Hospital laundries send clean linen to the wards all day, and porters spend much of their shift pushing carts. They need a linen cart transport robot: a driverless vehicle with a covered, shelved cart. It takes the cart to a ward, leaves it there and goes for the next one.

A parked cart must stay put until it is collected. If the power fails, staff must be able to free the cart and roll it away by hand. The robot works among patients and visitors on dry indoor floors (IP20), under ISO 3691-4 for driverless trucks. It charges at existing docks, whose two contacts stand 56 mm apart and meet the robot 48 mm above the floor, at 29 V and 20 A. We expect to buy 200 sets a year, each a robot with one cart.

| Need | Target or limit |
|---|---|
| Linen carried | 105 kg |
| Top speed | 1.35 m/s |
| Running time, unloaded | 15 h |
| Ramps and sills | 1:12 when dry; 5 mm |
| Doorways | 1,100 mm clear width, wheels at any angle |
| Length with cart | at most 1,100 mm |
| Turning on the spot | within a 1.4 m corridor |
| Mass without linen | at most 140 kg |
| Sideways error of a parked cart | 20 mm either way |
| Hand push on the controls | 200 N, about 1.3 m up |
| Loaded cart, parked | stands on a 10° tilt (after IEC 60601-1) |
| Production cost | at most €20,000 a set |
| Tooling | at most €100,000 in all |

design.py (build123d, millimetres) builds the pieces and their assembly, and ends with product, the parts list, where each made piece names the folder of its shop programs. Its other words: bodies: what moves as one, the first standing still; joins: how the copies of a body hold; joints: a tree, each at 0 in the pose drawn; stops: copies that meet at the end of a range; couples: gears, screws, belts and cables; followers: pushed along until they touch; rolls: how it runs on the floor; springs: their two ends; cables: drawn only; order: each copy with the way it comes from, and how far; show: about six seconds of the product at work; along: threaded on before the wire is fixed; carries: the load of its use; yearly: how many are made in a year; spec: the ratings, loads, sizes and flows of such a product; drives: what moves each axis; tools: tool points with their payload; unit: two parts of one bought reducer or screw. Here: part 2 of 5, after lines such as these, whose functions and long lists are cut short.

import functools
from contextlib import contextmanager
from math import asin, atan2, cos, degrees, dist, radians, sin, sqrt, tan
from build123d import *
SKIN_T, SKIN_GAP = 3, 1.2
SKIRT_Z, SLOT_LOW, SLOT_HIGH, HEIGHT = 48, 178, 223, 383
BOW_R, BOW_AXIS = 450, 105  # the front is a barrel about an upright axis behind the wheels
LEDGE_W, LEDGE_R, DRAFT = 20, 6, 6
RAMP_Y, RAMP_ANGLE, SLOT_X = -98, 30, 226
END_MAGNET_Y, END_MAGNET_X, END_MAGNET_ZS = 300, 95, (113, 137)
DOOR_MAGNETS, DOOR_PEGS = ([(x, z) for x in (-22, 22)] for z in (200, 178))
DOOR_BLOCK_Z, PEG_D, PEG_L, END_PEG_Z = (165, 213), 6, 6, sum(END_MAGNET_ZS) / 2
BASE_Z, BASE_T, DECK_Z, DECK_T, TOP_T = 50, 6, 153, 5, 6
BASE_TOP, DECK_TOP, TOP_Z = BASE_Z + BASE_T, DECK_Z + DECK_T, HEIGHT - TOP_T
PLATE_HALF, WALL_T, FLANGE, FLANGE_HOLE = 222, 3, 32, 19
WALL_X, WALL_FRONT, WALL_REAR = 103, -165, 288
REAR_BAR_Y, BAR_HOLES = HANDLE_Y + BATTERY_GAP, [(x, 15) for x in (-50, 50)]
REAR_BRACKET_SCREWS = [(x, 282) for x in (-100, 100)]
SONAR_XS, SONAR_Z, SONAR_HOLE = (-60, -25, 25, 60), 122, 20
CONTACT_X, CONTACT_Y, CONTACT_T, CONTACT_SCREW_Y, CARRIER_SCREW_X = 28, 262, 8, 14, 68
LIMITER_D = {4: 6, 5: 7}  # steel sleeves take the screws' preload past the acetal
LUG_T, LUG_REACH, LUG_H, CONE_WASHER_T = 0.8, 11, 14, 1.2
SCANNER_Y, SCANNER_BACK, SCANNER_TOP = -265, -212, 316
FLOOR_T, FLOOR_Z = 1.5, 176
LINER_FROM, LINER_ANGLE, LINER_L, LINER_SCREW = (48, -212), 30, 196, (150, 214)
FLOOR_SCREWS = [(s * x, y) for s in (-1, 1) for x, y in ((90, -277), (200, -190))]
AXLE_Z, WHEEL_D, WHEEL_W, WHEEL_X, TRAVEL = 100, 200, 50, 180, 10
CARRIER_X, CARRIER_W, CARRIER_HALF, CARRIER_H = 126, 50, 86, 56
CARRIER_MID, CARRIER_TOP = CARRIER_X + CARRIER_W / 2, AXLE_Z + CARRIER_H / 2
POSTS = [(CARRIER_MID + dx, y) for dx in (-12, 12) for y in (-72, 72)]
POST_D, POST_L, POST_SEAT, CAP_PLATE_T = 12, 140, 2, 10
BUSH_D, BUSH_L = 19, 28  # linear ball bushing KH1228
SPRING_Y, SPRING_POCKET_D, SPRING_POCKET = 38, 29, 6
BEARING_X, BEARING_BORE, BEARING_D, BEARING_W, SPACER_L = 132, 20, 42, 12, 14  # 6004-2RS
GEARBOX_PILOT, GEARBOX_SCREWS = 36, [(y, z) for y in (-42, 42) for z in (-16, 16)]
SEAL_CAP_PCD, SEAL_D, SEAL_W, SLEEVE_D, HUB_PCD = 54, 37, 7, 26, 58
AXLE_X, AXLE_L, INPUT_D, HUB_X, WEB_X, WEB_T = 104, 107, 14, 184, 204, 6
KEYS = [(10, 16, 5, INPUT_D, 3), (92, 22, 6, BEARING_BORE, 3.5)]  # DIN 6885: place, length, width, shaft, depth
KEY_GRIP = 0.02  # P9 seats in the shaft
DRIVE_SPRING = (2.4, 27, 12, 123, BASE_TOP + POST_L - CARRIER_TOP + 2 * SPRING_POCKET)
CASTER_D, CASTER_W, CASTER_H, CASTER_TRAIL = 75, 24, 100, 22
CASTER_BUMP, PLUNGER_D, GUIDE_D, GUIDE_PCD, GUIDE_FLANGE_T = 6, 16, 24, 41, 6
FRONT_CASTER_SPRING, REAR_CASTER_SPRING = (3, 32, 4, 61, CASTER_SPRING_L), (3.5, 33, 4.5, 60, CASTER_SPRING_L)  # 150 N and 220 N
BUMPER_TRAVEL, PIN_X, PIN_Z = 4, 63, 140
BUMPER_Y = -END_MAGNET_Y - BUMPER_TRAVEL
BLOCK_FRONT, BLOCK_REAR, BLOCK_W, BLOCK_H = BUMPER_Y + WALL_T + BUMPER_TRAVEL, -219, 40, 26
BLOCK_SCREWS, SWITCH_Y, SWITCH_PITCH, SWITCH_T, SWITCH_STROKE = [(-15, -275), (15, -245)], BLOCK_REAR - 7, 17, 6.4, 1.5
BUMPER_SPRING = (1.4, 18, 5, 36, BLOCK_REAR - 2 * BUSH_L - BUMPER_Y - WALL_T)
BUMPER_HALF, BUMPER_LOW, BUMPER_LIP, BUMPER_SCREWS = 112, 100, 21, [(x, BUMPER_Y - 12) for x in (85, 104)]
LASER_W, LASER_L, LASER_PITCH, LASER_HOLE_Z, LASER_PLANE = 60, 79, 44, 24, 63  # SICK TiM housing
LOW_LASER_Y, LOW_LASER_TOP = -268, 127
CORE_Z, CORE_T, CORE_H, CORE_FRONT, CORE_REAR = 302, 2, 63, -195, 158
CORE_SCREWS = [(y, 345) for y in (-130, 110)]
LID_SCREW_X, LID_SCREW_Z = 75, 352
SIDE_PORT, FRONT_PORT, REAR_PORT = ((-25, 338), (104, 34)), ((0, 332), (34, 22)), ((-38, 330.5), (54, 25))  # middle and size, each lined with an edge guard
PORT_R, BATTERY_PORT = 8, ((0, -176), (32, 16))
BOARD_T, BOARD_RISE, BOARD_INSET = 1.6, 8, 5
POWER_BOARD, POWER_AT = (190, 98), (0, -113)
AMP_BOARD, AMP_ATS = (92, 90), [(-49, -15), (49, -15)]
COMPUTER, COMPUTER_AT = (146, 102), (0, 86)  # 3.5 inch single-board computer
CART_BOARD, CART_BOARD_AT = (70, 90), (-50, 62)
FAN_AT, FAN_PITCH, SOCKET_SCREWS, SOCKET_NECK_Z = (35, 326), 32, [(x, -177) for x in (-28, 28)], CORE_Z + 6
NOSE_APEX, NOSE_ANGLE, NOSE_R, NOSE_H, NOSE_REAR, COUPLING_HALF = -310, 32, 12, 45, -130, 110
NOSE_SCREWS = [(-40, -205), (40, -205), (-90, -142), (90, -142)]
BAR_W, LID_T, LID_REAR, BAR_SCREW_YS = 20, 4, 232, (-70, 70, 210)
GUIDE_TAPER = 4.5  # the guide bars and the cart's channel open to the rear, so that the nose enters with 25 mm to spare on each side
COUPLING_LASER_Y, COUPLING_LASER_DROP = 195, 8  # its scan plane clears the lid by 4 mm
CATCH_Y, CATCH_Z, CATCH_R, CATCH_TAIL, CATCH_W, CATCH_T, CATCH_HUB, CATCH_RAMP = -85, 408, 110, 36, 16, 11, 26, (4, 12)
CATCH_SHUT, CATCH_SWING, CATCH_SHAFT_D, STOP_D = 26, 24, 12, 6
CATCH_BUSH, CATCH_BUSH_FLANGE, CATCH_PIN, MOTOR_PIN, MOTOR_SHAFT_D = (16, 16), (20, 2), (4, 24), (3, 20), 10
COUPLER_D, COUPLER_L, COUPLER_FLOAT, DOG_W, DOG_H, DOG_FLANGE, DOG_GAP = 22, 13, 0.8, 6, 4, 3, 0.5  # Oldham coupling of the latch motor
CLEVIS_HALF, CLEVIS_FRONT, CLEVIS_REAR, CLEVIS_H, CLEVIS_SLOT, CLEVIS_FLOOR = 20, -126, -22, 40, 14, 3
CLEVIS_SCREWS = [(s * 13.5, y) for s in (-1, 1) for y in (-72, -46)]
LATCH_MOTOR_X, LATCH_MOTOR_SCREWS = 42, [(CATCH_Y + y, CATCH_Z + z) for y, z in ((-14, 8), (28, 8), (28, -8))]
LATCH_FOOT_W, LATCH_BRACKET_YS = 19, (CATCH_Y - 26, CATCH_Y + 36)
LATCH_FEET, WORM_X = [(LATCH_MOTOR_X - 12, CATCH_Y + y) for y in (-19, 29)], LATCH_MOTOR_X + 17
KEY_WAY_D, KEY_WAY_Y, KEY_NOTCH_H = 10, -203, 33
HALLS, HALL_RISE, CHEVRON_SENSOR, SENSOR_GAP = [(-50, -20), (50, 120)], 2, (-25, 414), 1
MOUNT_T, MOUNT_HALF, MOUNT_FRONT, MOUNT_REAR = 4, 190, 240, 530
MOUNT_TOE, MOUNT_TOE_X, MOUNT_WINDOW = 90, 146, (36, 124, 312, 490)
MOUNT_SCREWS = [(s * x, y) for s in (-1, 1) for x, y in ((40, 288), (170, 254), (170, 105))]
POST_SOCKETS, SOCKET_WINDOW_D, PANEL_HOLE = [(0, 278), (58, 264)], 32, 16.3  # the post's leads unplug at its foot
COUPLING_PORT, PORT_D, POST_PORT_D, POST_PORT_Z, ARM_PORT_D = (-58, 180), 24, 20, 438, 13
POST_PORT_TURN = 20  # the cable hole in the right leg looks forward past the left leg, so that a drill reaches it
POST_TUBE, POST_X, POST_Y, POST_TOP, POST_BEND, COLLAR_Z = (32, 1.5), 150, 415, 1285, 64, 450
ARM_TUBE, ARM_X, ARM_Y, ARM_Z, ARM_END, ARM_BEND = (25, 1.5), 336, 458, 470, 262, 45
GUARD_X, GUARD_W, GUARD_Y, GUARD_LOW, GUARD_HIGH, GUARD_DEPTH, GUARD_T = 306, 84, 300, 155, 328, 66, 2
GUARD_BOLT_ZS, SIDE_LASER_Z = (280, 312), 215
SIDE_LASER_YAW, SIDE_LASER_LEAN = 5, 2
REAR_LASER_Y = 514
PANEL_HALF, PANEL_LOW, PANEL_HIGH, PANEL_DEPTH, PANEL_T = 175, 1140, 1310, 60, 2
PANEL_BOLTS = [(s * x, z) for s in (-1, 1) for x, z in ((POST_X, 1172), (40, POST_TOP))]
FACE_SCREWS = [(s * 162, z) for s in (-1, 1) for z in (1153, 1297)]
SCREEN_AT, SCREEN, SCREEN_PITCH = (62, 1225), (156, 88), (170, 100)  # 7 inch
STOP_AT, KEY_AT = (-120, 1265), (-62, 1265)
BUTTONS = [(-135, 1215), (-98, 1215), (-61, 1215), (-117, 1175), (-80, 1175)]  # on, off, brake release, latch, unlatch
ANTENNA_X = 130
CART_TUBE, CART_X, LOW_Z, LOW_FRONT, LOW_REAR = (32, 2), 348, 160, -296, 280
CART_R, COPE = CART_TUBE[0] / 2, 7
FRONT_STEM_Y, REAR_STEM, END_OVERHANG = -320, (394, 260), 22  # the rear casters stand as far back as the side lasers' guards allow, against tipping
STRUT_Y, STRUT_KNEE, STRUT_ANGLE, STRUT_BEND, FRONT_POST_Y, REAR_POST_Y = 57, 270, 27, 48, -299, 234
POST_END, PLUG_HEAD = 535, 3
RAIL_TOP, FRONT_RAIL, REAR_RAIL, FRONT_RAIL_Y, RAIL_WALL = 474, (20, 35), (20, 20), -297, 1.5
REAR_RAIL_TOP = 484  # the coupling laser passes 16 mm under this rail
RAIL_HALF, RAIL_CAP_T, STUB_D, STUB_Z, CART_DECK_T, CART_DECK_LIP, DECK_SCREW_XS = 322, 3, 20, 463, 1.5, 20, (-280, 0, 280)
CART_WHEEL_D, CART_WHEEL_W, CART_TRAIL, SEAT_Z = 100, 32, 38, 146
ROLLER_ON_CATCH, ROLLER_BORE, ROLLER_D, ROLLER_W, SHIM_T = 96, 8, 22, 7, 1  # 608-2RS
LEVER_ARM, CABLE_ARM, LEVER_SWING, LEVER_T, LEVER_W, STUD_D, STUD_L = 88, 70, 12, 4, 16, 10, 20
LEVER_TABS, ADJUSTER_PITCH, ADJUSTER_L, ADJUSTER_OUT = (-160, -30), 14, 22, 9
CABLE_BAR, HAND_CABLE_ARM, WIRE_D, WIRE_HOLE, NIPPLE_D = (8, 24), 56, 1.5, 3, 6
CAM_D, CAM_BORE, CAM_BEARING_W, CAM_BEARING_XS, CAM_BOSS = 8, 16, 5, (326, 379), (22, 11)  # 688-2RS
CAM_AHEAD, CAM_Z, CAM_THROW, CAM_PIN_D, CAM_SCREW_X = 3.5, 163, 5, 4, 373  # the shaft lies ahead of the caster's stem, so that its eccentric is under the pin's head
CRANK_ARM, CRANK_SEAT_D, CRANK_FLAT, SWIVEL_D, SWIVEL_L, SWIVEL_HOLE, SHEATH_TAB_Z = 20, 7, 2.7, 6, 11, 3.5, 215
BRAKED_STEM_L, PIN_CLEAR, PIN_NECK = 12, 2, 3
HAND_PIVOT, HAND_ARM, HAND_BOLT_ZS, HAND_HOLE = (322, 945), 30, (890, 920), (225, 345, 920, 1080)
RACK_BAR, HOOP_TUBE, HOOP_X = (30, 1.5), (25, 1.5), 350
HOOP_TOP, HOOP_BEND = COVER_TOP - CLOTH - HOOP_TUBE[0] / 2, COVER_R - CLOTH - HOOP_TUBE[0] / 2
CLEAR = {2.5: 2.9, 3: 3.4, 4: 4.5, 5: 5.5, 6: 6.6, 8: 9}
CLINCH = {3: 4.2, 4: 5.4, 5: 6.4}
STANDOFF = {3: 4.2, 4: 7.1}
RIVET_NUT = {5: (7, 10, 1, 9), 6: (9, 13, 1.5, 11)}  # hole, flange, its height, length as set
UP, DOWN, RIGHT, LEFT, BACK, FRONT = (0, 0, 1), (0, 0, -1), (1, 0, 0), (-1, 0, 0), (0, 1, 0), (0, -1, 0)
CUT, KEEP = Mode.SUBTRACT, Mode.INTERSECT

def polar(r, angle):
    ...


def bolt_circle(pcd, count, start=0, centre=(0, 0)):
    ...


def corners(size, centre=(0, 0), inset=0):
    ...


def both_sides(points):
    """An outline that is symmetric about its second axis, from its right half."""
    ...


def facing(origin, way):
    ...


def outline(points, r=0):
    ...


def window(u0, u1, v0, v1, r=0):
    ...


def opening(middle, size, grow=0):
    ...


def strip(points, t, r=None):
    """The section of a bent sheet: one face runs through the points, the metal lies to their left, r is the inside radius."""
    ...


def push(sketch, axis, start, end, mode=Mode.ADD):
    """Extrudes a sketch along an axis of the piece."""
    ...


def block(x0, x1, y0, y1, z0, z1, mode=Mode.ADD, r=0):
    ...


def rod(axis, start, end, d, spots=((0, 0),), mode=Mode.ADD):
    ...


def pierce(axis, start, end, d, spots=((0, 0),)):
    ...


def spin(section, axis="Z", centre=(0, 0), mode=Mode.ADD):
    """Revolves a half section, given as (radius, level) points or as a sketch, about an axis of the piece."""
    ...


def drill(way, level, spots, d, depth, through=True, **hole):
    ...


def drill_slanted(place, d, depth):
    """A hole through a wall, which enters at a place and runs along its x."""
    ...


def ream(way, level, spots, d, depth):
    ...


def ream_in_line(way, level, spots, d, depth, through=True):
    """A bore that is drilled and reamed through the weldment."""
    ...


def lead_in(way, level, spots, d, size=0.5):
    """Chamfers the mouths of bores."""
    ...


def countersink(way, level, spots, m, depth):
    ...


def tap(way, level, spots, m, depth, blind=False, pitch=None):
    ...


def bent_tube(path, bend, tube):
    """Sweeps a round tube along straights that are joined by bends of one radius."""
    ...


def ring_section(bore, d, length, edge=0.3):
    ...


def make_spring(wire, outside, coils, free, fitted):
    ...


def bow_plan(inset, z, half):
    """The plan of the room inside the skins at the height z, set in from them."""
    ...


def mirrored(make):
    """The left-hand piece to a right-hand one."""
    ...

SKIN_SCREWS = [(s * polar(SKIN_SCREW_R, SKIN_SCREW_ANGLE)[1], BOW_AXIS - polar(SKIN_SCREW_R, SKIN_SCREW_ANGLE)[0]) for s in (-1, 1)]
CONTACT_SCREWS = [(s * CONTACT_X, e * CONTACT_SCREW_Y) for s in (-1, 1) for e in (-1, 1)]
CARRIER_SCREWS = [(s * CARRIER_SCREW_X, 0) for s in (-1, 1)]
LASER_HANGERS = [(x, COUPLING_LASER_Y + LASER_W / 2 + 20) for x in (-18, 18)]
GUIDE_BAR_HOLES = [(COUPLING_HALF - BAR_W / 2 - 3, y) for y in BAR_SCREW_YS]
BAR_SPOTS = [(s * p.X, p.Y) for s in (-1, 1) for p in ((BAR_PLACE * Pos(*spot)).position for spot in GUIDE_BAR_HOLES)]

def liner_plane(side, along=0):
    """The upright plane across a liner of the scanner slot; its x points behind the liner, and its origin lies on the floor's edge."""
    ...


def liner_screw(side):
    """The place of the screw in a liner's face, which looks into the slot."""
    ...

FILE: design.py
def make_slot_floor():
    """The black floor of the scanner slot, with a liner bent up behind the scanner's field on each side."""
    bend = 2 * FLOOR_T
    with BuildPart() as floor:
        push(bow_plan(LEDGE_W - SKIN_T + SKIN_GAP, SLOT_LOW, SLOT_X - 2), "Z", 0, FLOOR_T)
        far = [a + b for a, b in zip(LINER_FROM, polar(300, LINER_ANGLE))]
        push(outline(both_sides([LINER_FROM, tuple(far), (far[0], BOW_R)])), "Z", 0, FLOOR_T, CUT)
        for side in (-1, 1):
            plane = liner_plane(side)
            extrude(plane.location * strip([(-5, 0), (bend + 1, 0), (bend + 1, SLOT_HIGH - FLOOR_Z + 3)], FLOOR_T), LINER_L, dir=plane.z_dir * side)
            with Locations(liner_screw(side)):
                Cylinder(CLEAR[4] / 2, 4 * FLOOR_T, mode=CUT)
        pierce("Z", 0, FLOOR_T, 98, [(0, SCANNER_Y)])
        pierce("Z", 0, FLOOR_T, CLEAR[4], FLOOR_SCREWS)
    return floor.part


def make_rear_bracket():
    with BuildPart() as bracket:
        push(strip([(END_MAGNET_Y, 98), (END_MAGNET_Y, DECK_Z), (END_MAGNET_Y - 28, DECK_Z)], 2), "X", -112, 112)
        pierce("Z", DECK_Z - 2, DECK_Z, CLEAR[4], REAR_BRACKET_SCREWS)
        pierce("Y", END_MAGNET_Y - 2, END_MAGNET_Y, PANEL_HOLE, [(x, SONAR_Z) for x in SONAR_XS])
        pierce("Y", END_MAGNET_Y - 2, END_MAGNET_Y, PEG_D + 0.5, [(s * END_MAGNET_X, END_PEG_Z) for s in (-1, 1)])
    return bracket.part


def make_battery_bar():
    with BuildPart() as bar:
        push(strip([(0, DOOR_BLOCK_Z[1] + 1), (0, DECK_TOP), (25, DECK_TOP)], 2), "X", -70, 70)
        pierce("Z", DECK_TOP, DECK_TOP + 2, CLEAR[5], BAR_HOLES)
        pierce("Y", 0, 2, PEG_D + 0.5, DOOR_PEGS)
    return bar.part


def make_contact_carrier():
    with BuildPart() as carrier:
        block(-78, 78, -24, 24, 0, CONTACT_T, r=5)
        for s in (-1, 1):
            block(s * (CONTACT_X - LUG_REACH - 5), s * (CONTACT_X + 7), -7, 7, 0, CONTACT_T, CUT, r=4)  # the lead's lug lies in this window
        drill(DOWN, CONTACT_T, CARRIER_SCREWS, LIMITER_D[4], CONTACT_T)
        drill(DOWN, CONTACT_T, CONTACT_SCREWS, LIMITER_D[5], CONTACT_T)
    return carrier.part


def make_charging_contact():
    """The outer screws hang it under the carrier and carry no current; the middle one clamps the lug, metal on metal."""
    with BuildPart() as contact:
        block(-18, 18, -21, 21, 0, CONTACT_T, r=5)
        tap(DOWN, CONTACT_T, [(0, y) for y in (-CONTACT_SCREW_Y, 0, CONTACT_SCREW_Y)], 5, CONTACT_T)
    return contact.part


# ---------------------------------------------------------------- drives

def make_drive_carrier():
    """Built about the axle: x = 0 is the gearbox face."""
    half, mid = CARRIER_H / 2, CARRIER_W / 2
    with BuildPart() as carrier:
        block(0, CARRIER_W, -CARRIER_HALF, CARRIER_HALF, -half, half)
        pierce("X", 0, CARRIER_W, GEARBOX_PILOT)
        pierce("X", BEARING_X - CARRIER_X, CARRIER_W, BEARING_D)
        spin([(0, CARRIER_W), (BEARING_D / 2 + 0.5, CARRIER_W), (BEARING_D / 2, CARRIER_W - 0.5), (0, CARRIER_W - 0.5)], "X", mode=CUT)
        pierce("Z", half - SPRING_POCKET, half, SPRING_POCKET_D, [(mid, s * SPRING_Y) for s in (-1, 1)])
        bores = [(x - CARRIER_X, y) for x, y in POSTS]
        ream(DOWN, half, bores, BUSH_D, CARRIER_H)
        lead_in(DOWN, half, bores, BUSH_D)
        lead_in(UP, -half, bores, BUSH_D)
        tap(RIGHT, 0, GEARBOX_SCREWS, 5, 10, blind=True)
        tap(LEFT, CARRIER_W, bolt_circle(SEAL_CAP_PCD, 4, 45), 4, 9, blind=True)
    return carrier.part


def suspension_cap_outline():
    return window(-CARRIER_W / 2, CARRIER_W / 2, -CARRIER_HALF, CARRIER_HALF, 6)


def make_suspension_cap():
    with BuildPart() as cap:
        push(suspension_cap_outline(), "Z", 0, CAP_PLATE_T)
        pierce("Z", 0, SPRING_POCKET, SPRING_POCKET_D, [(0, s * SPRING_Y) for s in (-1, 1)])
        drill(UP, 0, [(0, 0), *((x - CARRIER_MID, y) for x, y in POSTS)], CLEAR[6], CAP_PLATE_T)
    return cap.part


def shaft_section(*steps, edge=0.5):
    """The half section of a solid shaft from (diameter, end level) steps, with its ends chamfered."""
    points, level = [], 0
    for d, end in steps:
        taper = 1 if points and abs(points[-1][0] - d / 2) < 0.1 else 0  # the lead-in to a bearing seat
        points += [(d / 2, level + taper), (d / 2, end)]
        level = end
    (r0, _), (r1, _) = points[0], points[-1]
    return [(0, 0), (r0 - edge, 0), (r0, edge), *points[1:-1], (r1, level - edge), (r1 - edge, level), (0, level)]


def bored(section, *steps, edge=0.5):
    """The same with a bore of (diameter, end level) steps."""
    (r0, z0), *inner, (r1, z1) = shaft_section(*steps, edge=edge)[1:-1]
    return section[1:-1] + [(r1 + 2 * edge, z1), *inner[::-1], (r0 + 2 * edge, z0)]


COLLAR = BEARING_X - AXLE_X
GUIDE_POST = shaft_section((POST_D, POST_SEAT + POST_L))  # h6 shafting, sold ground and induction hardened to 60 HRC
HUB_KEYWAY = BEARING_BORE / 2 + 2.8
AXLE = shaft_section((INPUT_D - 0.02, COLLAR - 3.5), (SLEEVE_D, COLLAR), (BEARING_BORE + 0.01, COLLAR + 2 * BEARING_W + SPACER_L), (BEARING_BORE - 0.02, AXLE_L))
HUB = bored(shaft_section((40, WEB_X - HUB_X - 8), (72, WEB_X - HUB_X), (39.95, WEB_X - HUB_X + 8)), (BEARING_BORE, WEB_X - HUB_X + 8))
SEAL_CAP_SPIGOT = CARRIER_X + CARRIER_W - BEARING_X - 2 * BEARING_W - SPACER_L
SEAL_CAP = bored(shaft_section((BEARING_D - 0.05, SEAL_CAP_SPIGOT), (64, SEAL_CAP_SPIGOT + 5)), (35, SEAL_CAP_SPIGOT + 5 - SEAL_W), (SEAL_D, SEAL_CAP_SPIGOT + 5))
AXLE_SLEEVE = ring_section(BEARING_BORE + 0.1, SLEEVE_D, SPACER_L)
BEARING_SPACER = ring_section(37, BEARING_D - 0.1, SPACER_L)


def make_guide_post():
    with BuildPart() as post:
        spin(GUIDE_POST)
        tap(UP, 0, [(0, 0)], 6, 14, blind=True)
        tap(DOWN, POST_SEAT + POST_L, [(0, 0)], 6, 14, blind=True)
    return post.part


def keyway(place, length, width):
    with BuildSketch() as sketch:
        with Locations((0, place)):
            SlotOverall(length, width, rotation=90)
    return sketch.sketch


def make_axle():
    with BuildPart() as axle:
        spin(AXLE)
        tap(DOWN, AXLE_L, [(0, 0)], 8, 18, blind=True)
        for place, length, width, d, depth in KEYS:
            push(keyway(place, length, width - KEY_GRIP), "X", d / 2 - depth, d, CUT)
    return axle.part


def make_wheel_hub():
    with BuildPart() as hub:
        spin(HUB)
        block(0, HUB_KEYWAY, -3, 3, 0, WEB_X - HUB_X + 8, CUT)  # DIN 6885 keyway 6
        tap(DOWN, WEB_X - HUB_X, bolt_circle(HUB_PCD, 4, 45), 6, 8)
    return hub.part


def make_seal_cap():
    with BuildPart() as cap:
        spin(SEAL_CAP)
        drill(DOWN, SEAL_CAP_SPIGOT + 5, bolt_circle(SEAL_CAP_PCD, 4, 45), CLEAR[4], 5)
    return cap.part


def make_turned(section):
    with BuildPart() as piece:
        spin(section)
    return piece.part


def make_axle_sleeve():
    return make_turned(AXLE_SLEEVE)


def make_bearing_spacer():
    return make_turned(BEARING_SPACER)


def make_hub_washer():
    with BuildPart() as washer:
        rod("Z", 0, 4, 32)
        pierce("Z", 0, 4, CLEAR[8])
    return washer.part


def make_droop_pad():
    with BuildPart() as pad:
        with BuildSketch():
            Circle(11)
            Circle(POST_D / 2 + 0.3, mode=CUT)
        extrude(amount=AXLE_Z - CARRIER_H / 2 - TRAVEL - BASE_TOP)
    return pad.part


def make_drive_spring():
    return make_spring(*DRIVE_SPRING)


# ---------------------------------------------------------------- sprung casters and bumper

PLUNGER_L = DECK_TOP - CASTER_H
PLUNGER = shaft_section((34, 4), (PLUNGER_D - 0.06, PLUNGER_L))
GUIDE_Z = CASTER_H + 4 + CASTER_BUMP
CASTER_GUIDE = bored(shaft_section((GUIDE_D, DECK_Z - GUIDE_FLANGE_T - GUIDE_Z), (50, DECK_Z - GUIDE_Z), (GUIDE_D, DECK_TOP - GUIDE_Z)), (PLUNGER_D, DECK_TOP - GUIDE_Z))
PIN_L = BLOCK_REAR - BUMPER_Y - WALL_T
BUMPER_PIN = shaft_section((POST_D, PIN_L))  # h6 shafting, sold ground and induction hardened to 60 HRC
TONGUE_SCREWS = [(s * LASER_PITCH / 2, LOW_LASER_Y) for s in (-1, 1)]


def make_caster_plunger():
    with BuildPart() as plunger:
        spin(PLUNGER)
        tap(UP, 0, [(0, 0)], 10, 18, blind=True)
        tap(DOWN, PLUNGER_L, [(0, 0)], 8, 14, blind=True)
    return plunger.part


def make_caster_guide():
    with BuildPart() as guide:
        spin(CASTER_GUIDE)
        drill(DOWN, DECK_Z - GUIDE_Z, bolt_circle(GUIDE_PCD, 3, 90), CLEAR[4], GUIDE_FLANGE_T)
    return guide.part


def make_front_caster_spring():
    return make_spring(*FRONT_CASTER_SPRING)


def make_rear_caster_spring():
    return make_spring(*REAR_CASTER_SPRING)


def make_bumper_frame():
    top, tongue, back = DECK_Z - 3, LASER_W / 2, BUMPER_Y + WALL_T
    with BuildPart() as frame:
        web = [(tongue + 4, LOW_LASER_TOP + 9), (tongue + 4, BUMPER_LOW + 14), (BUMPER_HALF, BUMPER_LOW + 14), (BUMPER_HALF, top)]
        push(outline(both_sides(web), 1.5), "Y", BUMPER_Y, back)
        push(strip([(BUMPER_Y, top), (BUMPER_Y, LOW_LASER_TOP), (LOW_LASER_Y + 12, LOW_LASER_TOP)], WALL_T), "X", -tongue, tongue)
        for s in (-1, 1):
            push(strip([(BUMPER_Y - BUMPER_LIP, BUMPER_LOW), (back, BUMPER_LOW), (back, BUMPER_LOW + 20)], WALL_T), "X", s * (BUMPER_HALF - 36), s * BUMPER_HALF)
            pierce("Z", BUMPER_LOW, BUMPER_LOW + WALL_T, CLEAR[4], [(s * x, y) for x, y in BUMPER_SCREWS])
        pierce("Y", BUMPER_Y, back, CLEAR[5], [(s * PIN_X, PIN_Z) for s in (-1, 1)])
        pierce("Z", LOW_LASER_TOP, LOW_LASER_TOP + WALL_T, CLEAR[3], TONGUE_SCREWS)
    return frame.part


def make_bumper_pin():
    with BuildPart() as pin:
        spin(BUMPER_PIN)
        tap(UP, 0, [(0, 0)], 5, 11, blind=True)
        tap(DOWN, PIN_L, [(0, 0)], 5, 11, blind=True)
    return pin.part


def make_bumper_guide():
    """The pin rolls in two ball bushings, so that a low or glancing push doesn't jam it; the spring lies in the front of the bore."""
    half = BLOCK_W / 2
    with BuildPart() as guide:
        block(-half, half, BLOCK_FRONT, BLOCK_REAR, -BLOCK_H / 2, BLOCK_H / 2)
        ream(FRONT, BLOCK_REAR, [(0, 0)], BUSH_D, BLOCK_REAR - BLOCK_FRONT)
        lead_in(FRONT, BLOCK_REAR, [(0, 0)], BUSH_D)
        tap(DOWN, BLOCK_H / 2, BLOCK_SCREWS, 4, 12, blind=True)
        for way in (LEFT, RIGHT):
            tap(way, -way[0] * half, [(SWITCH_Y, s * SWITCH_PITCH / 2) for s in (-1, 1)], 2.5, 7, blind=True)
    return guide.part


def make_switch_bar():
    with BuildPart() as bar:
        block(-PIN_X - 28, PIN_X + 28, -10, 10, 0, WALL_T, r=3)
        pierce("Z", 0, WALL_T, CLEAR[5], [(s * PIN_X, 0) for s in (-1, 1)])
    return bar.part


def make_bumper_spring():
    return make_spring(*BUMPER_SPRING)


def make_low_laser_guard():
    back, low, half = LOW_LASER_Y + LASER_W / 2 + 2, 43, 35
    with BuildPart() as guard:
        push(strip([(-320, low), (back, low), (back, LOW_LASER_TOP - 12)], 2), "X", -half, half)
        push(outline(both_sides([(0, -310), (half + 1, -299), (half + 1, 0)])), "Z", 0, LOW_LASER_TOP, KEEP)
        pierce("Y", back - 2, back, CLEAR[3], [(s * LASER_PITCH / 2, LOW_LASER_TOP - LASER_HOLE_Z) for s in (-1, 1)])
    return guard.part


# ---------------------------------------------------------------- core unit


def board_holes(size, at=(0, 0)):
    """A screw at each corner, and two more in the middle of the long power board."""
    return corners(size, at, BOARD_INSET) + [(at[0], y) for _, y in corners(size, at, BOARD_INSET)[:2] if size == POWER_BOARD]


CORE_STANDOFFS = [spot for size, at in ((POWER_BOARD, POWER_AT), *((AMP_BOARD, at) for at in AMP_ATS), (COMPUTER, COMPUTER_AT)) for spot in board_holes(size, at)]
LID_SCREWS = [(s * LID_SCREW_X, LID_SCREW_Z) for s in (-1, 1)]
FAN_SCREWS = corners((FAN_PITCH, FAN_PITCH), FAN_AT)[1::2]


def tray(half_x, y0, y1, z0, z1, t):
    """A sheet with all four edges bent up, open at the corners."""
    corner = 2 * t + 1
    push(strip([(-half_x, z1), (-half_x, z0), (half_x, z0), (half_x, z1)], t), "Y", y0 + corner, y1 - corner)
    push(strip([(y0, z1), (y0, z0), (y1, z0), (y1, z1)], t), "X", corner - half_x, half_x - corner)

def make_core_case():
    top = CORE_Z + CORE_H
    with BuildPart() as case:
        tray(WALL_X, CORE_FRONT, CORE_REAR, CORE_Z, top, CORE_T)
        pierce("Z", CORE_Z, top, STANDOFF[3], CORE_STANDOFFS)
        pierce("Z", CORE_Z, top, CLEAR[4], SOCKET_SCREWS)
        push(opening(*BATTERY_PORT), "Z", CORE_Z, top, CUT)  # the neck of the battery's socket
        pierce("X", -WALL_X, WALL_X, CLINCH[5], CORE_SCREWS)
        push(opening(*SIDE_PORT), "X", -WALL_X, WALL_X, CUT)
        pierce("Y", CORE_FRONT, CORE_REAR, CLINCH[4], LID_SCREWS)
        pierce("Y", 0, CORE_REAR, 36, [FAN_AT])
        pierce("Y", 0, CORE_REAR, CLEAR[3], FAN_SCREWS)
        push(opening(*REAR_PORT), "Y", 0, CORE_REAR, CUT)  # leads to the coupling and the post
        push(opening(*FRONT_PORT), "Y", CORE_FRONT, 0, CUT)  # lead to the scanner
        for x in (-80, -68, -56, -44, -32, 32, 44, 56, 68, 80):
            push(window(x - 2.5, x + 2.5, 316, 340, 2), "Y", CORE_FRONT, 0, CUT)
    return case.part


def make_core_lid():
    top, y0, y1 = CORE_Z + CORE_H + 2 * CORE_T, CORE_FRONT - CORE_T, CORE_REAR + CORE_T
    with BuildPart() as lid:
        push(strip([(y1, LID_SCREW_Z - 6), (y1, top), (y0, top), (y0, LID_SCREW_Z - 6)], CORE_T), "X", 3 - WALL_X, WALL_X - 3)
        pierce("Y", y0, y1, CLEAR[4], LID_SCREWS)
    return lid.part


def make_board(size):
    with BuildPart() as board:
        with BuildSketch():
            Rectangle(*size)
            with Locations(*board_holes(size)):
                Circle(1.6, mode=CUT)
        extrude(amount=BOARD_T)
    return board.part


def make_power_board():
    return make_board(POWER_BOARD)


def make_amplifier_board():
    return make_board(AMP_BOARD)


def make_cart_board():
    return make_board(CART_BOARD)


# ---------------------------------------------------------------- coupling and latch

def on_catch(along, across, angle):
    """The (y, z) of a point of the catch when it stands at that angle."""
    (c, s) = polar(1, angle)
    return CATCH_Y + along * c - across * s, CATCH_Z + along * s + across * c


CATCH_OPEN = CATCH_SHUT - CATCH_SWING
CATCH_STOPS = [on_catch(-20, -STOP_D / 2, CATCH_SHUT), on_catch(28, -(CATCH_W + STOP_D) / 2, CATCH_OPEN)]
CATCH_SENSORS = [on_catch(-32, 1.3, CATCH_SHUT), on_catch(52, -6, CATCH_OPEN)]  # the edge of the tail or arm is half over its sensor 2 degrees before the stop
BUSH_FACE = CLEVIS_HALF + CATCH_BUSH_FLANGE[1]
CATCH_SHOULDER, MOTOR_PIN_X = 2 * BUSH_FACE + 0.5, LATCH_MOTOR_X - 9
CATCH_SHAFT_L, COUPLER_X = CATCH_SHOULDER + DOG_FLANGE + DOG_H, CATCH_SHOULDER - BUSH_FACE + DOG_FLANGE + DOG_GAP
CATCH_SHAFT = shaft_section((CATCH_SHAFT_D - 0.04, CATCH_SHOULDER), (COUPLER_D, CATCH_SHAFT_L))
COUPLER_BORE, COUPLER_SLOT, COUPLER_LEAD = MOTOR_SHAFT_D + 2 * COUPLER_FLOAT, DOG_W + 0.1, 0.5
COUPLER = ring_section(COUPLER_BORE, COUPLER_D, COUPLER_L)
BAR_H = NOSE_H - LID_T


def nose_outline():
    shoulder = NOSE_APEX + COUPLING_HALF / tan(radians(NOSE_ANGLE))
    with BuildSketch() as sketch:
        Polygon(*both_sides([(0, NOSE_APEX), (COUPLING_HALF, shoulder), (COUPLING_HALF, NOSE_REAR)]), align=None)
        fillet(sketch.vertices().sort_by(Axis.Y)[0], NOSE_R)
    return sketch.sketch


def key_notch():
    return window(WORM_X - KEY_WAY_D, WORM_X + 20, KEY_WAY_Y - 38, KEY_WAY_Y, 5)


def make_coupling_nose():
    with BuildPart() as nose:
        push(nose_outline(), "Z", 0, NOSE_H)
        tap(UP, 0, NOSE_SCREWS, 5, 16, blind=True)
        push(key_notch(), "Z", 0, KEY_NOTCH_H, CUT)  # from here a long hex key winds the latch open without power
        drill(FRONT, NOSE_REAR, [(WORM_X, CATCH_Z - HEIGHT)], KEY_WAY_D, NOSE_REAR - KEY_WAY_Y)
    return nose.part


def make_guide_bar():
    """Built as the right one; the left one is the same, turned over."""
    with BuildPart() as bar:
        block(COUPLING_HALF - BAR_W, COUPLING_HALF, NOSE_REAR, LID_REAR, -BAR_H / 2, BAR_H / 2)
        drill(DOWN, BAR_H / 2, GUIDE_BAR_HOLES, CLEAR[5], BAR_H)
        tap(LEFT, COUPLING_HALF, [(CHEVRON_SENSOR[0], CHEVRON_SENSOR[1] - HEIGHT - BAR_H / 2)], 8, BAR_W, pitch=1)
    return bar.part


def taper_half(y):
    """Half the coupling's width behind the nose."""
    return COUPLING_HALF + (y - NOSE_REAR) * tan(radians(GUIDE_TAPER))


def make_coupling_lid():
    with BuildPart() as lid:
        push(outline(both_sides([(taper_half(y) - 1, y) for y in (NOSE_REAR + 0.5, LID_REAR + 6)]), 3), "Z", 0, LID_T)
        block(-CLEVIS_SLOT / 2, CLEVIS_SLOT / 2, CATCH_Y + 8, CATCH_Y + CATCH_R + 3, 0, LID_T, CUT, r=3)
        block(-32, 32, COUPLING_LASER_Y - 32, COUPLING_LASER_Y + 32, 0, LID_T, CUT, r=3)
        countersink(DOWN, LID_T, BAR_SPOTS, 5, LID_T)
        tap(DOWN, LID_T, HALLS, 8, LID_T, pitch=1)
    return lid.part


def make_latch_clevis():
    with BuildPart() as clevis:
        block(-CLEVIS_HALF, CLEVIS_HALF, CLEVIS_FRONT, CLEVIS_REAR, HEIGHT, HEIGHT + CLEVIS_H)
        block(-CLEVIS_SLOT / 2, CLEVIS_SLOT / 2, CLEVIS_FRONT, CLEVIS_REAR, HEIGHT + CLEVIS_FLOOR, HEIGHT + CLEVIS_H, CUT)
        ream(RIGHT, -CLEVIS_HALF, [(CATCH_Y, CATCH_Z)], CATCH_BUSH[0], 2 * CLEVIS_HALF)
        for way in (LEFT, RIGHT):
            lead_in(way, -way[0] * CLEVIS_HALF, [(CATCH_Y, CATCH_Z)], CATCH_BUSH[0])
        ream(RIGHT, -CLEVIS_HALF, CATCH_STOPS, STOP_D - 0.03, 2 * CLEVIS_HALF)
        tap(RIGHT, -CLEVIS_HALF, CATCH_SENSORS, 8, CLEVIS_HALF - CLEVIS_SLOT / 2, pitch=1)
        tap(UP, HEIGHT, CLEVIS_SCREWS, 5, 8, blind=True)
    return clevis.part


def catch_outline():
    """A strut that stands against the cart's keeper, whose pull presses it onto its stop. The ramp on its end draws home a cart that is up to 6 mm short."""
    half, (back, height) = CATCH_W / 2, CATCH_RAMP
    with BuildSketch() as profile:
        add(outline([(-CATCH_TAIL, 0), (0, 0), (0, -half), (CATCH_R, -half), (CATCH_R, half - height), (CATCH_R - back, half), (-CATCH_TAIL, half)], 2))
        Circle(CATCH_HUB / 2)
        fillet(profile.vertices().filter_by_position(Axis.X, -CATCH_HUB / 2 - 1, CATCH_HUB / 2), 5)
    return profile.sketch


def make_catch():
    with BuildPart() as catch:
        push(catch_outline(), "Z", 0, CATCH_T)
        ream(DOWN, CATCH_T, [(0, 0)], CATCH_SHAFT_D, CATCH_T)
        ream(FRONT, CATCH_HUB / 2, [(0, CATCH_T / 2)], CATCH_PIN[0] - 0.03, CATCH_HUB)
    return catch.part


def make_catch_shaft():
    """Two dogs on its head lie in the coupler's slot; the motor's shaft ends between them, and doesn't touch."""
    root = CATCH_SHAFT_L - DOG_H
    with BuildPart() as shaft:
        spin(CATCH_SHAFT)
        drill(DOWN, CATCH_SHAFT_L, [(0, 0)], COUPLER_BORE, DOG_H, through=False)
        spin([(0, root), (COUPLER_BORE / 2, root), (0, root - COUPLER_BORE / 2 * tan(radians(20)))], mode=CUT)  # the drill's point
        for s in (-1, 1):
            block(-COUPLER_D, COUPLER_D, s * DOG_W / 2, s * COUPLER_D, root, CATCH_SHAFT_L, CUT)
        ream(FRONT, CATCH_SHAFT_D / 2, [(0, BUSH_FACE)], CATCH_PIN[0], CATCH_SHAFT_D)
    return shaft.part


def make_oldham_coupler():
    """Its pressed pin slides, greased, through the motor's shaft, and its slot, square to that, along the catch shaft's dogs, so that the motor may stand 0.8 mm off the bushes' axis."""
    half = COUPLER_SLOT / 2
    with BuildPart() as coupler:
        spin(COUPLER)
        push(outline(both_sides([(half + COUPLER_LEAD, 0), (half, COUPLER_LEAD), (half, DOG_H)])), "X", -COUPLER_D, COUPLER_D, CUT)
        ream(FRONT, COUPLER_D / 2, [(0, MOTOR_PIN_X - COUPLER_X)], MOTOR_PIN[0] - 0.03, COUPLER_D)
    return coupler.part


def make_latch_motor_bracket():
    """An angle whose foot points at the clevis, so that its screws stand close to the upright and take the motor's torque."""
    x = LATCH_MOTOR_X - 2
    with BuildPart() as bracket:
        push(strip([(LATCH_MOTOR_X - LATCH_FOOT_W, HEIGHT), (LATCH_MOTOR_X, HEIGHT), (LATCH_MOTOR_X, HEIGHT + CLEVIS_H)], 2), "Y", *LATCH_BRACKET_YS)
        pierce("X", x, x + 2, MOTOR_SHAFT_D + 2, [(CATCH_Y, CATCH_Z)])
        pierce("X", x, x + 2, CLEAR[4], LATCH_MOTOR_SCREWS)
        pierce("Z", HEIGHT, HEIGHT + 2, CLEAR[4], LATCH_FEET)
    return bracket.part


def make_coupling_laser_bracket():
    """A plate that hangs on two spacers under the top plate; the laser stands on it."""
    seat = TOP_Z - COUPLING_LASER_DROP
    with BuildPart() as bracket:
        block(-29, 29, COUPLING_LASER_Y - 12, LASER_HANGERS[0][1] + 9, seat - 2, seat, r=4)
        pierce("Z", seat - 2, seat, CLEAR[4], LASER_HANGERS)
        pierce("Z", seat - 2, seat, CLEAR[3], [(s * LASER_PITCH / 2, COUPLING_LASER_Y) for s in (-1, 1)])
    return bracket.part


# ---------------------------------------------------------------- post, cross arm and operator panel

MOUNT_TOP = HEIGHT + MOUNT_T
POST_PATH = [(-POST_X, POST_Y, MOUNT_TOP), (-POST_X, POST_Y, POST_TOP), (POST_X, POST_Y, POST_TOP), (POST_X, POST_Y, MOUNT_TOP)]
ARM_LEG_Y = GUARD_Y + GUARD_T + RIVET_NUT[5][2] + ARM_TUBE[0] / 2
ARM_HALF_PATH = [(ARM_X, ARM_Y, ARM_Z), (ARM_X, ARM_LEG_Y, ARM_Z), (ARM_X, ARM_LEG_Y, ARM_END)]
ARM_PATH = [(-x, y, z) for x, y, z in ARM_HALF_PATH[::-1]] + ARM_HALF_PATH
SIDE_LASER_Y = GUARD_Y + GUARD_T + 3 + LASER_W / 2
GUARD_MID = sum(GUARD_BOLT_ZS) / 2
POST_BACK = POST_Y + POST_TUBE[0] / 2
PANEL_Y = POST_BACK + RIVET_NUT[6][2]
PANEL_MID = PANEL_Y + PANEL_DEPTH / 2 + 3
POST_PORT = Pos(POST_X, POST_Y, POST_PORT_Z) * Rot(0, 0, POST_PORT_TURN) * Pos(-POST_TUBE[0] / 2, 0, 0)
REAR_LASER_PORT = (-16, REAR_LASER_Y - 52)


def make_post_mount():
    """Its cheeks run forward as two toes, which take a push of 200 N on the panel to screws 150 mm apart, at 45 MPa and 650 N a screw."""
    x0, x1, y0, y1 = MOUNT_WINDOW
    with BuildPart() as mount:
        push(strip([(-MOUNT_HALF, ARM_Z), (-MOUNT_HALF, HEIGHT), (MOUNT_HALF, HEIGHT), (MOUNT_HALF, ARM_Z)], MOUNT_T), "Y", MOUNT_TOE, MOUNT_REAR)
        cheek = [(MOUNT_TOE, HEIGHT - 20), (MOUNT_REAR, HEIGHT - 20), (MOUNT_REAR, HEIGHT + 30), (ARM_Y + 28, ARM_Z), (POST_Y - 30, ARM_Z), (MOUNT_FRONT, HEIGHT + 42), (MOUNT_TOE, HEIGHT + 24)]
        push(outline(cheek, 10), "X", -MOUNT_HALF, MOUNT_HALF, KEEP)
        block(-MOUNT_TOE_X, MOUNT_TOE_X, 0, MOUNT_FRONT, HEIGHT, MOUNT_TOP, CUT, r=6)
        for s in (-1, 1):
            block(s * x0, s * x1, y0, y1, HEIGHT, MOUNT_TOP, CUT, r=20)  # windows keep the tail light
        pierce("X", -MOUNT_HALF, MOUNT_HALF, ARM_TUBE[0] + 0.2, [(ARM_Y, ARM_Z)])  # saddles of the cross arm
        pierce("Z", HEIGHT, MOUNT_TOP, CLEAR[6], MOUNT_SCREWS)
        pierce("Z", HEIGHT, MOUNT_TOP, PORT_D, [REAR_LASER_PORT])
        pierce("Z", HEIGHT, MOUNT_TOP, SOCKET_WINDOW_D, POST_SOCKETS)
        pierce("Z", HEIGHT, MOUNT_TOP, 12, [(x, -y) for x, y in SKIN_SCREWS])  # the driver reaches the rear skin's screws
        drill(DOWN, MOUNT_TOP, [(s * LASER_PITCH / 2, REAR_LASER_Y) for s in (-1, 1)], CLEAR[3], MOUNT_T)
    return mount.part


def make_post_collar():
    """It ties a leg of the post to the mount's cheek, so that a push on the panel doesn't bend the mount's floor."""
    half = POST_TUBE[0] / 2 + 7
    with BuildPart() as collar:
        block(-half, MOUNT_HALF - MOUNT_T - POST_X, -half, half, 0, MOUNT_T, r=2)
        pierce("Z", 0, MOUNT_T, POST_TUBE[0] + 0.4)
    return collar.part


def make_post():
    with BuildPart() as post:
        bent_tube(POST_PATH, POST_BEND, POST_TUBE)
        drill(FRONT, POST_BACK, PANEL_BOLTS, RIVET_NUT[6][0], 4)
        drill_slanted(POST_PORT, POST_PORT_D, 8)  # the panel's cables go in at the side, where a push doesn't stress it
        drill(FRONT, POST_BACK, [(0, POST_TOP)], POST_PORT_D, 8)  # and come out
    return post.part


def make_cross_arm():
    with BuildPart() as arm:
        bent_tube(ARM_PATH, ARM_BEND, ARM_TUBE)
        drill(BACK, ARM_LEG_Y - ARM_TUBE[0] / 2, [(s * ARM_X, z) for s in (-1, 1) for z in GUARD_BOLT_ZS], RIVET_NUT[5][0], 4)
        drill(UP, ARM_Z - ARM_TUBE[0] / 2, [(0, ARM_Y)], ARM_PORT_D, 8)  # the side lasers' cables go in
    return arm.part


def guard_lean(s=1):
    return Pos(s * ARM_X, 0, GUARD_MID) * Rot(0, s * SIDE_LASER_LEAN, 0) * Pos(-s * ARM_X, 0, -GUARD_MID)


def guard_leg(s=1):
    """The frame of a guard's inner leg, which carries the laser and is opened by its yaw."""
    return Pos(s * GUARD_X, GUARD_Y) * Rot(0, 0, s * SIDE_LASER_YAW) * Pos(-s * GUARD_X, -GUARD_Y)


def make_right_laser_guard():
    x0, x1, (along, back) = GUARD_X, GUARD_X + GUARD_W, polar(GUARD_DEPTH, 90 + SIDE_LASER_YAW)
    slit = x0 + (GUARD_T + LASER_PLANE) / cos(radians(SIDE_LASER_YAW))
    bolts = [(guard_lean().inverse() * Pos(ARM_X, 0, z)).position for z in GUARD_BOLT_ZS]
    with BuildPart() as guard:
        push(strip([(x0 + along, GUARD_Y + back), (x0, GUARD_Y), (x1, GUARD_Y), (x1, GUARD_Y + GUARD_DEPTH)], GUARD_T), "Z", GUARD_LOW, GUARD_HIGH)
        fillet(guard.edges().filter_by_position(Axis.Y, GUARD_Y + back - 1, GUARD_Y + GUARD_DEPTH + 1).filter_by(lambda edge: edge.length < 2 * GUARD_T), 4)
        push(window(slit - 6, slit + 6, GUARD_LOW + 10, GUARD_HIGH - 10, 3), "Y", GUARD_Y, GUARD_Y + GUARD_T, CUT)  # the scan plane passes
        pierce("Y", GUARD_Y, GUARD_Y + GUARD_T, CLEAR[5], [(bolt.X, bolt.Z) for bolt in bolts])
        with Locations(*(guard_leg() * facing((x0, SIDE_LASER_Y, SIDE_LASER_Z + s * LASER_PITCH / 2), RIGHT) for s in (-1, 1))):
            Cylinder(CLEAR[3] / 2, 4 * GUARD_T, mode=CUT)
    return guard.part


def make_left_laser_guard():
    return mirrored(make_right_laser_guard)


def make_panel_housing():
    """Built lying on its back: y is the height on the post."""
    with BuildPart() as housing:
        tray(PANEL_HALF, PANEL_LOW, PANEL_HIGH, 0, PANEL_DEPTH, PANEL_T)
        pierce("Z", 0, PANEL_T, CLEAR[6], PANEL_BOLTS)
        pierce("Z", 0, PANEL_T, STANDOFF[4], FACE_SCREWS)
        pierce("Z", 0, PANEL_T, POST_PORT_D, [(0, POST_TOP)])
        pierce("Y", PANEL_HIGH - PANEL_T, PANEL_HIGH, PANEL_HOLE, [(x, PANEL_MID - PANEL_Y) for x in (-ANTENNA_X, 0, ANTENNA_X)])
    return housing.part


def make_panel_face():
    (x, z), (w, h) = SCREEN_AT, SCREEN
    with BuildPart() as face:
        block(-PANEL_HALF, PANEL_HALF, PANEL_LOW, PANEL_HIGH, 0, PANEL_T, r=4)
        block(x - w / 2, x + w / 2, z - h / 2, z + h / 2, 0, PANEL_T, CUT, r=2)
        pierce("Z", 0, PANEL_T, CLEAR[4], FACE_SCREWS)
        pierce("Z", 0, PANEL_T, CLEAR[3], corners(SCREEN_PITCH, SCREEN_AT))
        pierce("Z", 0, PANEL_T, PANEL_HOLE, [STOP_AT, KEY_AT, *BUTTONS])
    return face.part


# ---------------------------------------------------------------- cart

STRUT_TOP_KNEE = STRUT_KNEE + (STRUT_Y - FRONT_POST_Y) * tan(radians(STRUT_ANGLE))
STRUT_PATH = [(0, STRUT_Y, LOW_Z + COPE), (0, STRUT_Y, STRUT_KNEE), (0, FRONT_POST_Y, STRUT_TOP_KNEE), (0, FRONT_POST_Y, POST_END - PLUG_HEAD)]
SPIGOT_D = CART_TUBE[0] - 2 * CART_TUBE[1] - 0.1
POST_PLUG = shaft_section((SPIGOT_D, 15), (CART_TUBE[0], 15 + PLUG_HEAD))
DOME_R, TUBE_END_SPIGOT, BEAD_W, BEAD_H = 14, 15, 4, 0.7
TUBE_END_STEM = TUBE_END_SPIGOT + LOW_FRONT - FRONT_STEM_Y
CASTER_ARM_STEM = REAR_STEM[0] - CART_X - COPE
HOOP_PATH = [(-HOOP_X, 0, POST_END + RACK_BAR[0]), (-HOOP_X, 0, HOOP_TOP), (HOOP_X, 0, HOOP_TOP), (HOOP_X, 0, POST_END + RACK_BAR[0])]
STRUT_BEND_Z = STRUT_TOP_KNEE + STRUT_BEND * tan(radians(45 - STRUT_ANGLE / 2))
STUB_TILT = degrees(asin((STRUT_BEND_Z - STUB_Z) / STRUT_BEND))  # the front rail meets the strut in its upper bend
STUB_Y, STUB_NOTCH_D = FRONT_POST_Y + STRUT_BEND - polar(STRUT_BEND, STUB_TILT)[0], CART_TUBE[0] + 1

# Brakes: in the last 10 degrees of its stroke the catch lifts the lever's roller, so the cart stands braked until it is latched.
# Each cable then turns a cam shaft in two sealed ball bearings, whose eccentric lifts the pin of a rear caster. Eccentrics and the lever's pivot are greased;
# even dry, at a friction of 0.3, a crank needs 28 N, and the pin's spring turns it back with 420 Nmm against 110 Nmm.
ROLLER_AT = on_catch(ROLLER_ON_CATCH, (CATCH_W + ROLLER_D) / 2, CATCH_SHUT)
LEVER_AT, LEVER_X = (ROLLER_AT[0] - LEVER_ARM, ROLLER_AT[1]), ROLLER_W / 2 + SHIM_T
LEVER_STUD, STUD_X, LEVER_MID = shaft_section((STUD_D - 0.05, LEVER_T + 0.5), (16, STUD_L)), LEVER_X - 0.3, LEVER_X + LEVER_T / 2
CABLE_EYE, HAND_CABLE_EYE = (polar(arm, 90 + LEVER_SWING / 2) for arm in (CABLE_ARM, HAND_CABLE_ARM))
CABLE_Z = LEVER_AT[1] + CABLE_EYE[1]
LEVER_STOP = tuple(map(sum, zip(LEVER_AT, polar(36, 90 - LEVER_SWING / 2), polar((LEVER_W + STUD_D) / 2, -LEVER_SWING / 2))))
ADJUSTERS = [(LEVER_MID + s * ADJUSTER_PITCH / 2, CABLE_Z) for s in (-1, 1)]
HAND_ADJUSTER = (ADJUSTERS[1][0], LEVER_AT[1] + HAND_CABLE_EYE[1])
NIPPLE_OUT = (CABLE_BAR[0] + NIPPLE_D * (sqrt(2) - 1)) / 2  # a ball nipple in its countersink, from the bar's axis
CAM_SWING, HAND_SWING = (round(2 * degrees(asin(-eye[0] / arm))) for eye, arm in ((CABLE_EYE, CRANK_ARM), (HAND_CABLE_EYE, HAND_ARM)))
CAM_Y, BRAKE_LIFT = REAR_STEM[1] - CAM_AHEAD, 2 * polar(CAM_THROW, CAM_SWING / 2)[1]
# Along a cam shaft from its crank. The eccentric ends short of the pin's neck, so it turns on freely when the robot rides 6 mm high: 16 degrees and 1.2 mm of lift more.
CRANK_X, CAM_SEATS = CAM_BEARING_XS[0] - 0.5 - LEVER_T, CAM_BEARING_XS[1] + CAM_BEARING_W - CAM_BEARING_XS[0]
CAM_X, CRANK_SEAT_L, CAM_SEAT_D = CRANK_X + 0.2, LEVER_T - 0.2, CAM_D + 0.005  # k5, ground
CAM_SHOULDER, CAM_HEAD, CAM_L = CRANK_SEAT_L + 0.5 + CAM_SEATS, REAR_STEM[0] - 6.5 - CAM_X, REAR_STEM[0] - PIN_NECK / 2 - 0.4 - CAM_X
CAM_SHAFT = shaft_section((CRANK_SEAT_D, CRANK_SEAT_L), (CAM_SEAT_D, CAM_SHOULDER), (10.4, CAM_SHOULDER + 0.5), (2 * CAM_THROW + CAM_PIN_D + 0.6, CAM_L), edge=0.3)
CAM_RELIEF = (CAM_SHOULDER - CAM_SEATS / 2, CAM_SEATS - 2 * CAM_BEARING_W - 1, CAM_D - 0.2)  # place, width, diameter
CAM_SPACER = shaft_section((CAM_BORE - 0.05, CAM_SEATS - 2 * CAM_BEARING_W), edge=0.3)
CAM_GROOVE = (CAM_SCREW_X - CAM_BEARING_XS[0] - CAM_BEARING_W, 4, 14.4)
SWIVEL_AT = tuple(a + b for a, b in zip((CAM_Y, CAM_Z), polar(CRANK_ARM, CAM_SWING / 2)))
SHEATH_AT = (CRANK_X - SWIVEL_HOLE, round(SWIVEL_AT[0] + 0.7))
SHEATH_REACH = dist(SHEATH_AT, (CART_X, REAR_POST_Y))


def make_right_low_tube():
    with BuildPart() as tube:
        rod("Y", LOW_FRONT, LOW_REAR, CART_TUBE[0])
        pierce("Y", LOW_FRONT, LOW_REAR, CART_TUBE[0] - 2 * CART_TUBE[1])
        drill(DOWN, CART_R, [(0, STRUT_Y), (0, REAR_POST_Y)], 6, 8)  # weld vents
        for way, d in ((RIGHT, CAM_BORE + 1), (LEFT, CAM_BORE + 2)):
            drill(way, -way[0] * CART_R, [(CAM_Y, CAM_Z - LOW_Z)], d, 14)  # the brake's cam shaft passes with its bearings
    return tube.part


def make_left_low_tube():
    return mirrored(make_right_low_tube)


def make_cart_strut():
    with BuildPart() as strut:
        bent_tube(STRUT_PATH, STRUT_BEND, CART_TUBE)
        drill(FRONT, STRUT_Y + 20, [(0, LOW_Z)], CART_TUBE[0], 40)  # notched to sit on the low tube
    return strut.part


def make_cart_upright():
    with BuildPart() as upright:
        rod("Z", LOW_Z + COPE, POST_END - PLUG_HEAD, CART_TUBE[0])
        pierce("Z", LOW_Z, POST_END, CART_TUBE[0] - 2 * CART_TUBE[1])
        drill(FRONT, 20, [(0, LOW_Z)], CART_TUBE[0], 40)  # notched to sit on the low tube
    return upright.part


def domed(stem, spigot=0):
    """The half section of a solid tube end: a spigot with a bead at the seam, the tube's diameter and a dome past the caster's stem."""
    tip = stem + END_OVERHANG
    foot = [(SPIGOT_D / 2 - 0.5, 0), (SPIGOT_D / 2, 0.5), (SPIGOT_D / 2, spigot), (CART_R + BEAD_H, spigot), (CART_R + BEAD_H, spigot + BEAD_W / 2), (CART_R, spigot + BEAD_W)] if spigot else [(CART_R, 0)]
    with BuildSketch() as section:
        Polygon((0, 0), *foot, (CART_R, tip), (0, tip), align=None)
        fillet(section.vertices().sort_by_distance((CART_R, tip, 0))[0], DOME_R)
    return section.sketch


def stem_seat(stem):
    """The thread for a caster's M12 stem, with its seat on the underside (-y)."""
    drill(BACK, -CART_R, [(0, stem)], 22, CART_R - LOW_Z + SEAT_Z, through=False, flat=True)
    tap(BACK, SEAT_Z - LOW_Z, [(0, stem)], 12, CART_R + LOW_Z - SEAT_Z)


def make_tube_end():
    with BuildPart() as end:
        spin(domed(TUBE_END_STEM, TUBE_END_SPIGOT))
        stem_seat(TUBE_END_STEM)
    return end.part


def make_caster_arm():
    with BuildPart() as arm:
        spin(domed(CASTER_ARM_STEM))
        ream_in_line(UP, 0, [(-CAM_AHEAD, CAM_Z - LOW_Z)], CAM_BORE, CASTER_ARM_STEM - 4, through=False)  # seat of the cam shaft's outer bearing
        tap(LEFT, CART_R, [(CAM_Z - LOW_Z, CAM_SCREW_X - CART_X - COPE)], 4, 13)  # its retaining screw
        drill(RIGHT, -20, [(0, -COPE)], CART_TUBE[0], 40)  # notched to sit on the low tube
        stem_seat(CASTER_ARM_STEM)
    return arm.part


def make_left_caster_arm():
    return mirrored(make_caster_arm)


def make_cam_boss():
    """It sits on the low tube, opposite a caster arm, and holds the cam shaft's inner bearing."""
    d, length = CAM_BOSS
    with BuildPart() as boss:
        rod("Z", 0, length, d)
        drill(RIGHT, -20, [(LOW_Z - CAM_Z, CART_X - CAM_BEARING_XS[0])], CART_TUBE[0], 40)
        ream_in_line(UP, 0, [(0, 0)], CAM_BORE, length)
    return boss.part


def make_post_plug():
    with BuildPart() as plug:
        spin(POST_PLUG)
        tap(DOWN, 15 + PLUG_HEAD, [(0, 0)], 6, 15 + PLUG_HEAD)
    return plug.part


def box_tube(axis, start, end, w, h, wall):
    push(window(-w / 2, w / 2, -h / 2, h / 2, 2 * wall), axis, start, end)
    push(window(wall - w / 2, w / 2 - wall, wall - h / 2, h / 2 - wall, wall), axis, start, end, CUT)


def rail_tube(half, w, h):
    box_tube("X", -half, half, w, h, RAIL_WALL)
    drill(DOWN, h / 2, [(x, 0) for x in DECK_SCREW_XS], 3.3, RAIL_WALL + 1)


def make_front_rail():
    with BuildPart() as rail:
        rail_tube(RAIL_HALF - RAIL_CAP_T, *FRONT_RAIL)
    return rail.part


def make_rail_cap():
    with BuildPart() as cap:
        with BuildSketch():
            RectangleRounded(*FRONT_RAIL, 2 * RAIL_WALL)
        extrude(amount=RAIL_CAP_T)
    return cap.part


def make_rail_stub():
    """It joins a cap of the front rail to the strut, on which its notch sits."""
    reach = CART_X - RAIL_HALF
    with BuildPart() as stub:
        rod("Z", 0, reach - 12, STUB_D)
        drill(FRONT, 20, [(0, reach + 0.3)], STUB_NOTCH_D, 40)
    return stub.part


def make_rear_rail():
    with BuildPart() as rail:
        rail_tube(CART_X - 12, *REAR_RAIL)
        drill(DOWN, REAR_RAIL[1] / 2, [(s * CART_X, 0) for s in (-1, 1)], CART_TUBE[0], REAR_RAIL[1])  # notched to sit on the uprights
    return rail.part

def make_cart_deck():
    y0, y1 = FRONT_RAIL_Y - FRONT_RAIL[0] / 2 - CART_DECK_T - 0.5, REAR_POST_Y + REAR_RAIL[0] / 2 + CART_DECK_T + 0.5
    top, rear_top = RAIL_TOP + CART_DECK_T, REAR_RAIL_TOP + CART_DECK_T
    step = [(y1 - 32, rear_top), (y1 - 52, top)]  # up to the rear rail
    with BuildPart() as deck:
        push(strip([(y1, REAR_RAIL_TOP - CART_DECK_LIP), (y1, rear_top), *step, (y0, top), (y0, RAIL_TOP - CART_DECK_LIP)], CART_DECK_T, 3), "X", -RAIL_HALF, RAIL_HALF)
        pierce("Z", RAIL_TOP, rear_top, CLEAR[4], [(x, y) for x in DECK_SCREW_XS for y in (FRONT_RAIL_Y, REAR_POST_Y)])
        block(-17, 35, LEVER_TABS[0] - 5, ROLLER_AT[0] + 15, RAIL_TOP, top, CUT, r=5)  # the brake lever stands through it
    return deck.part
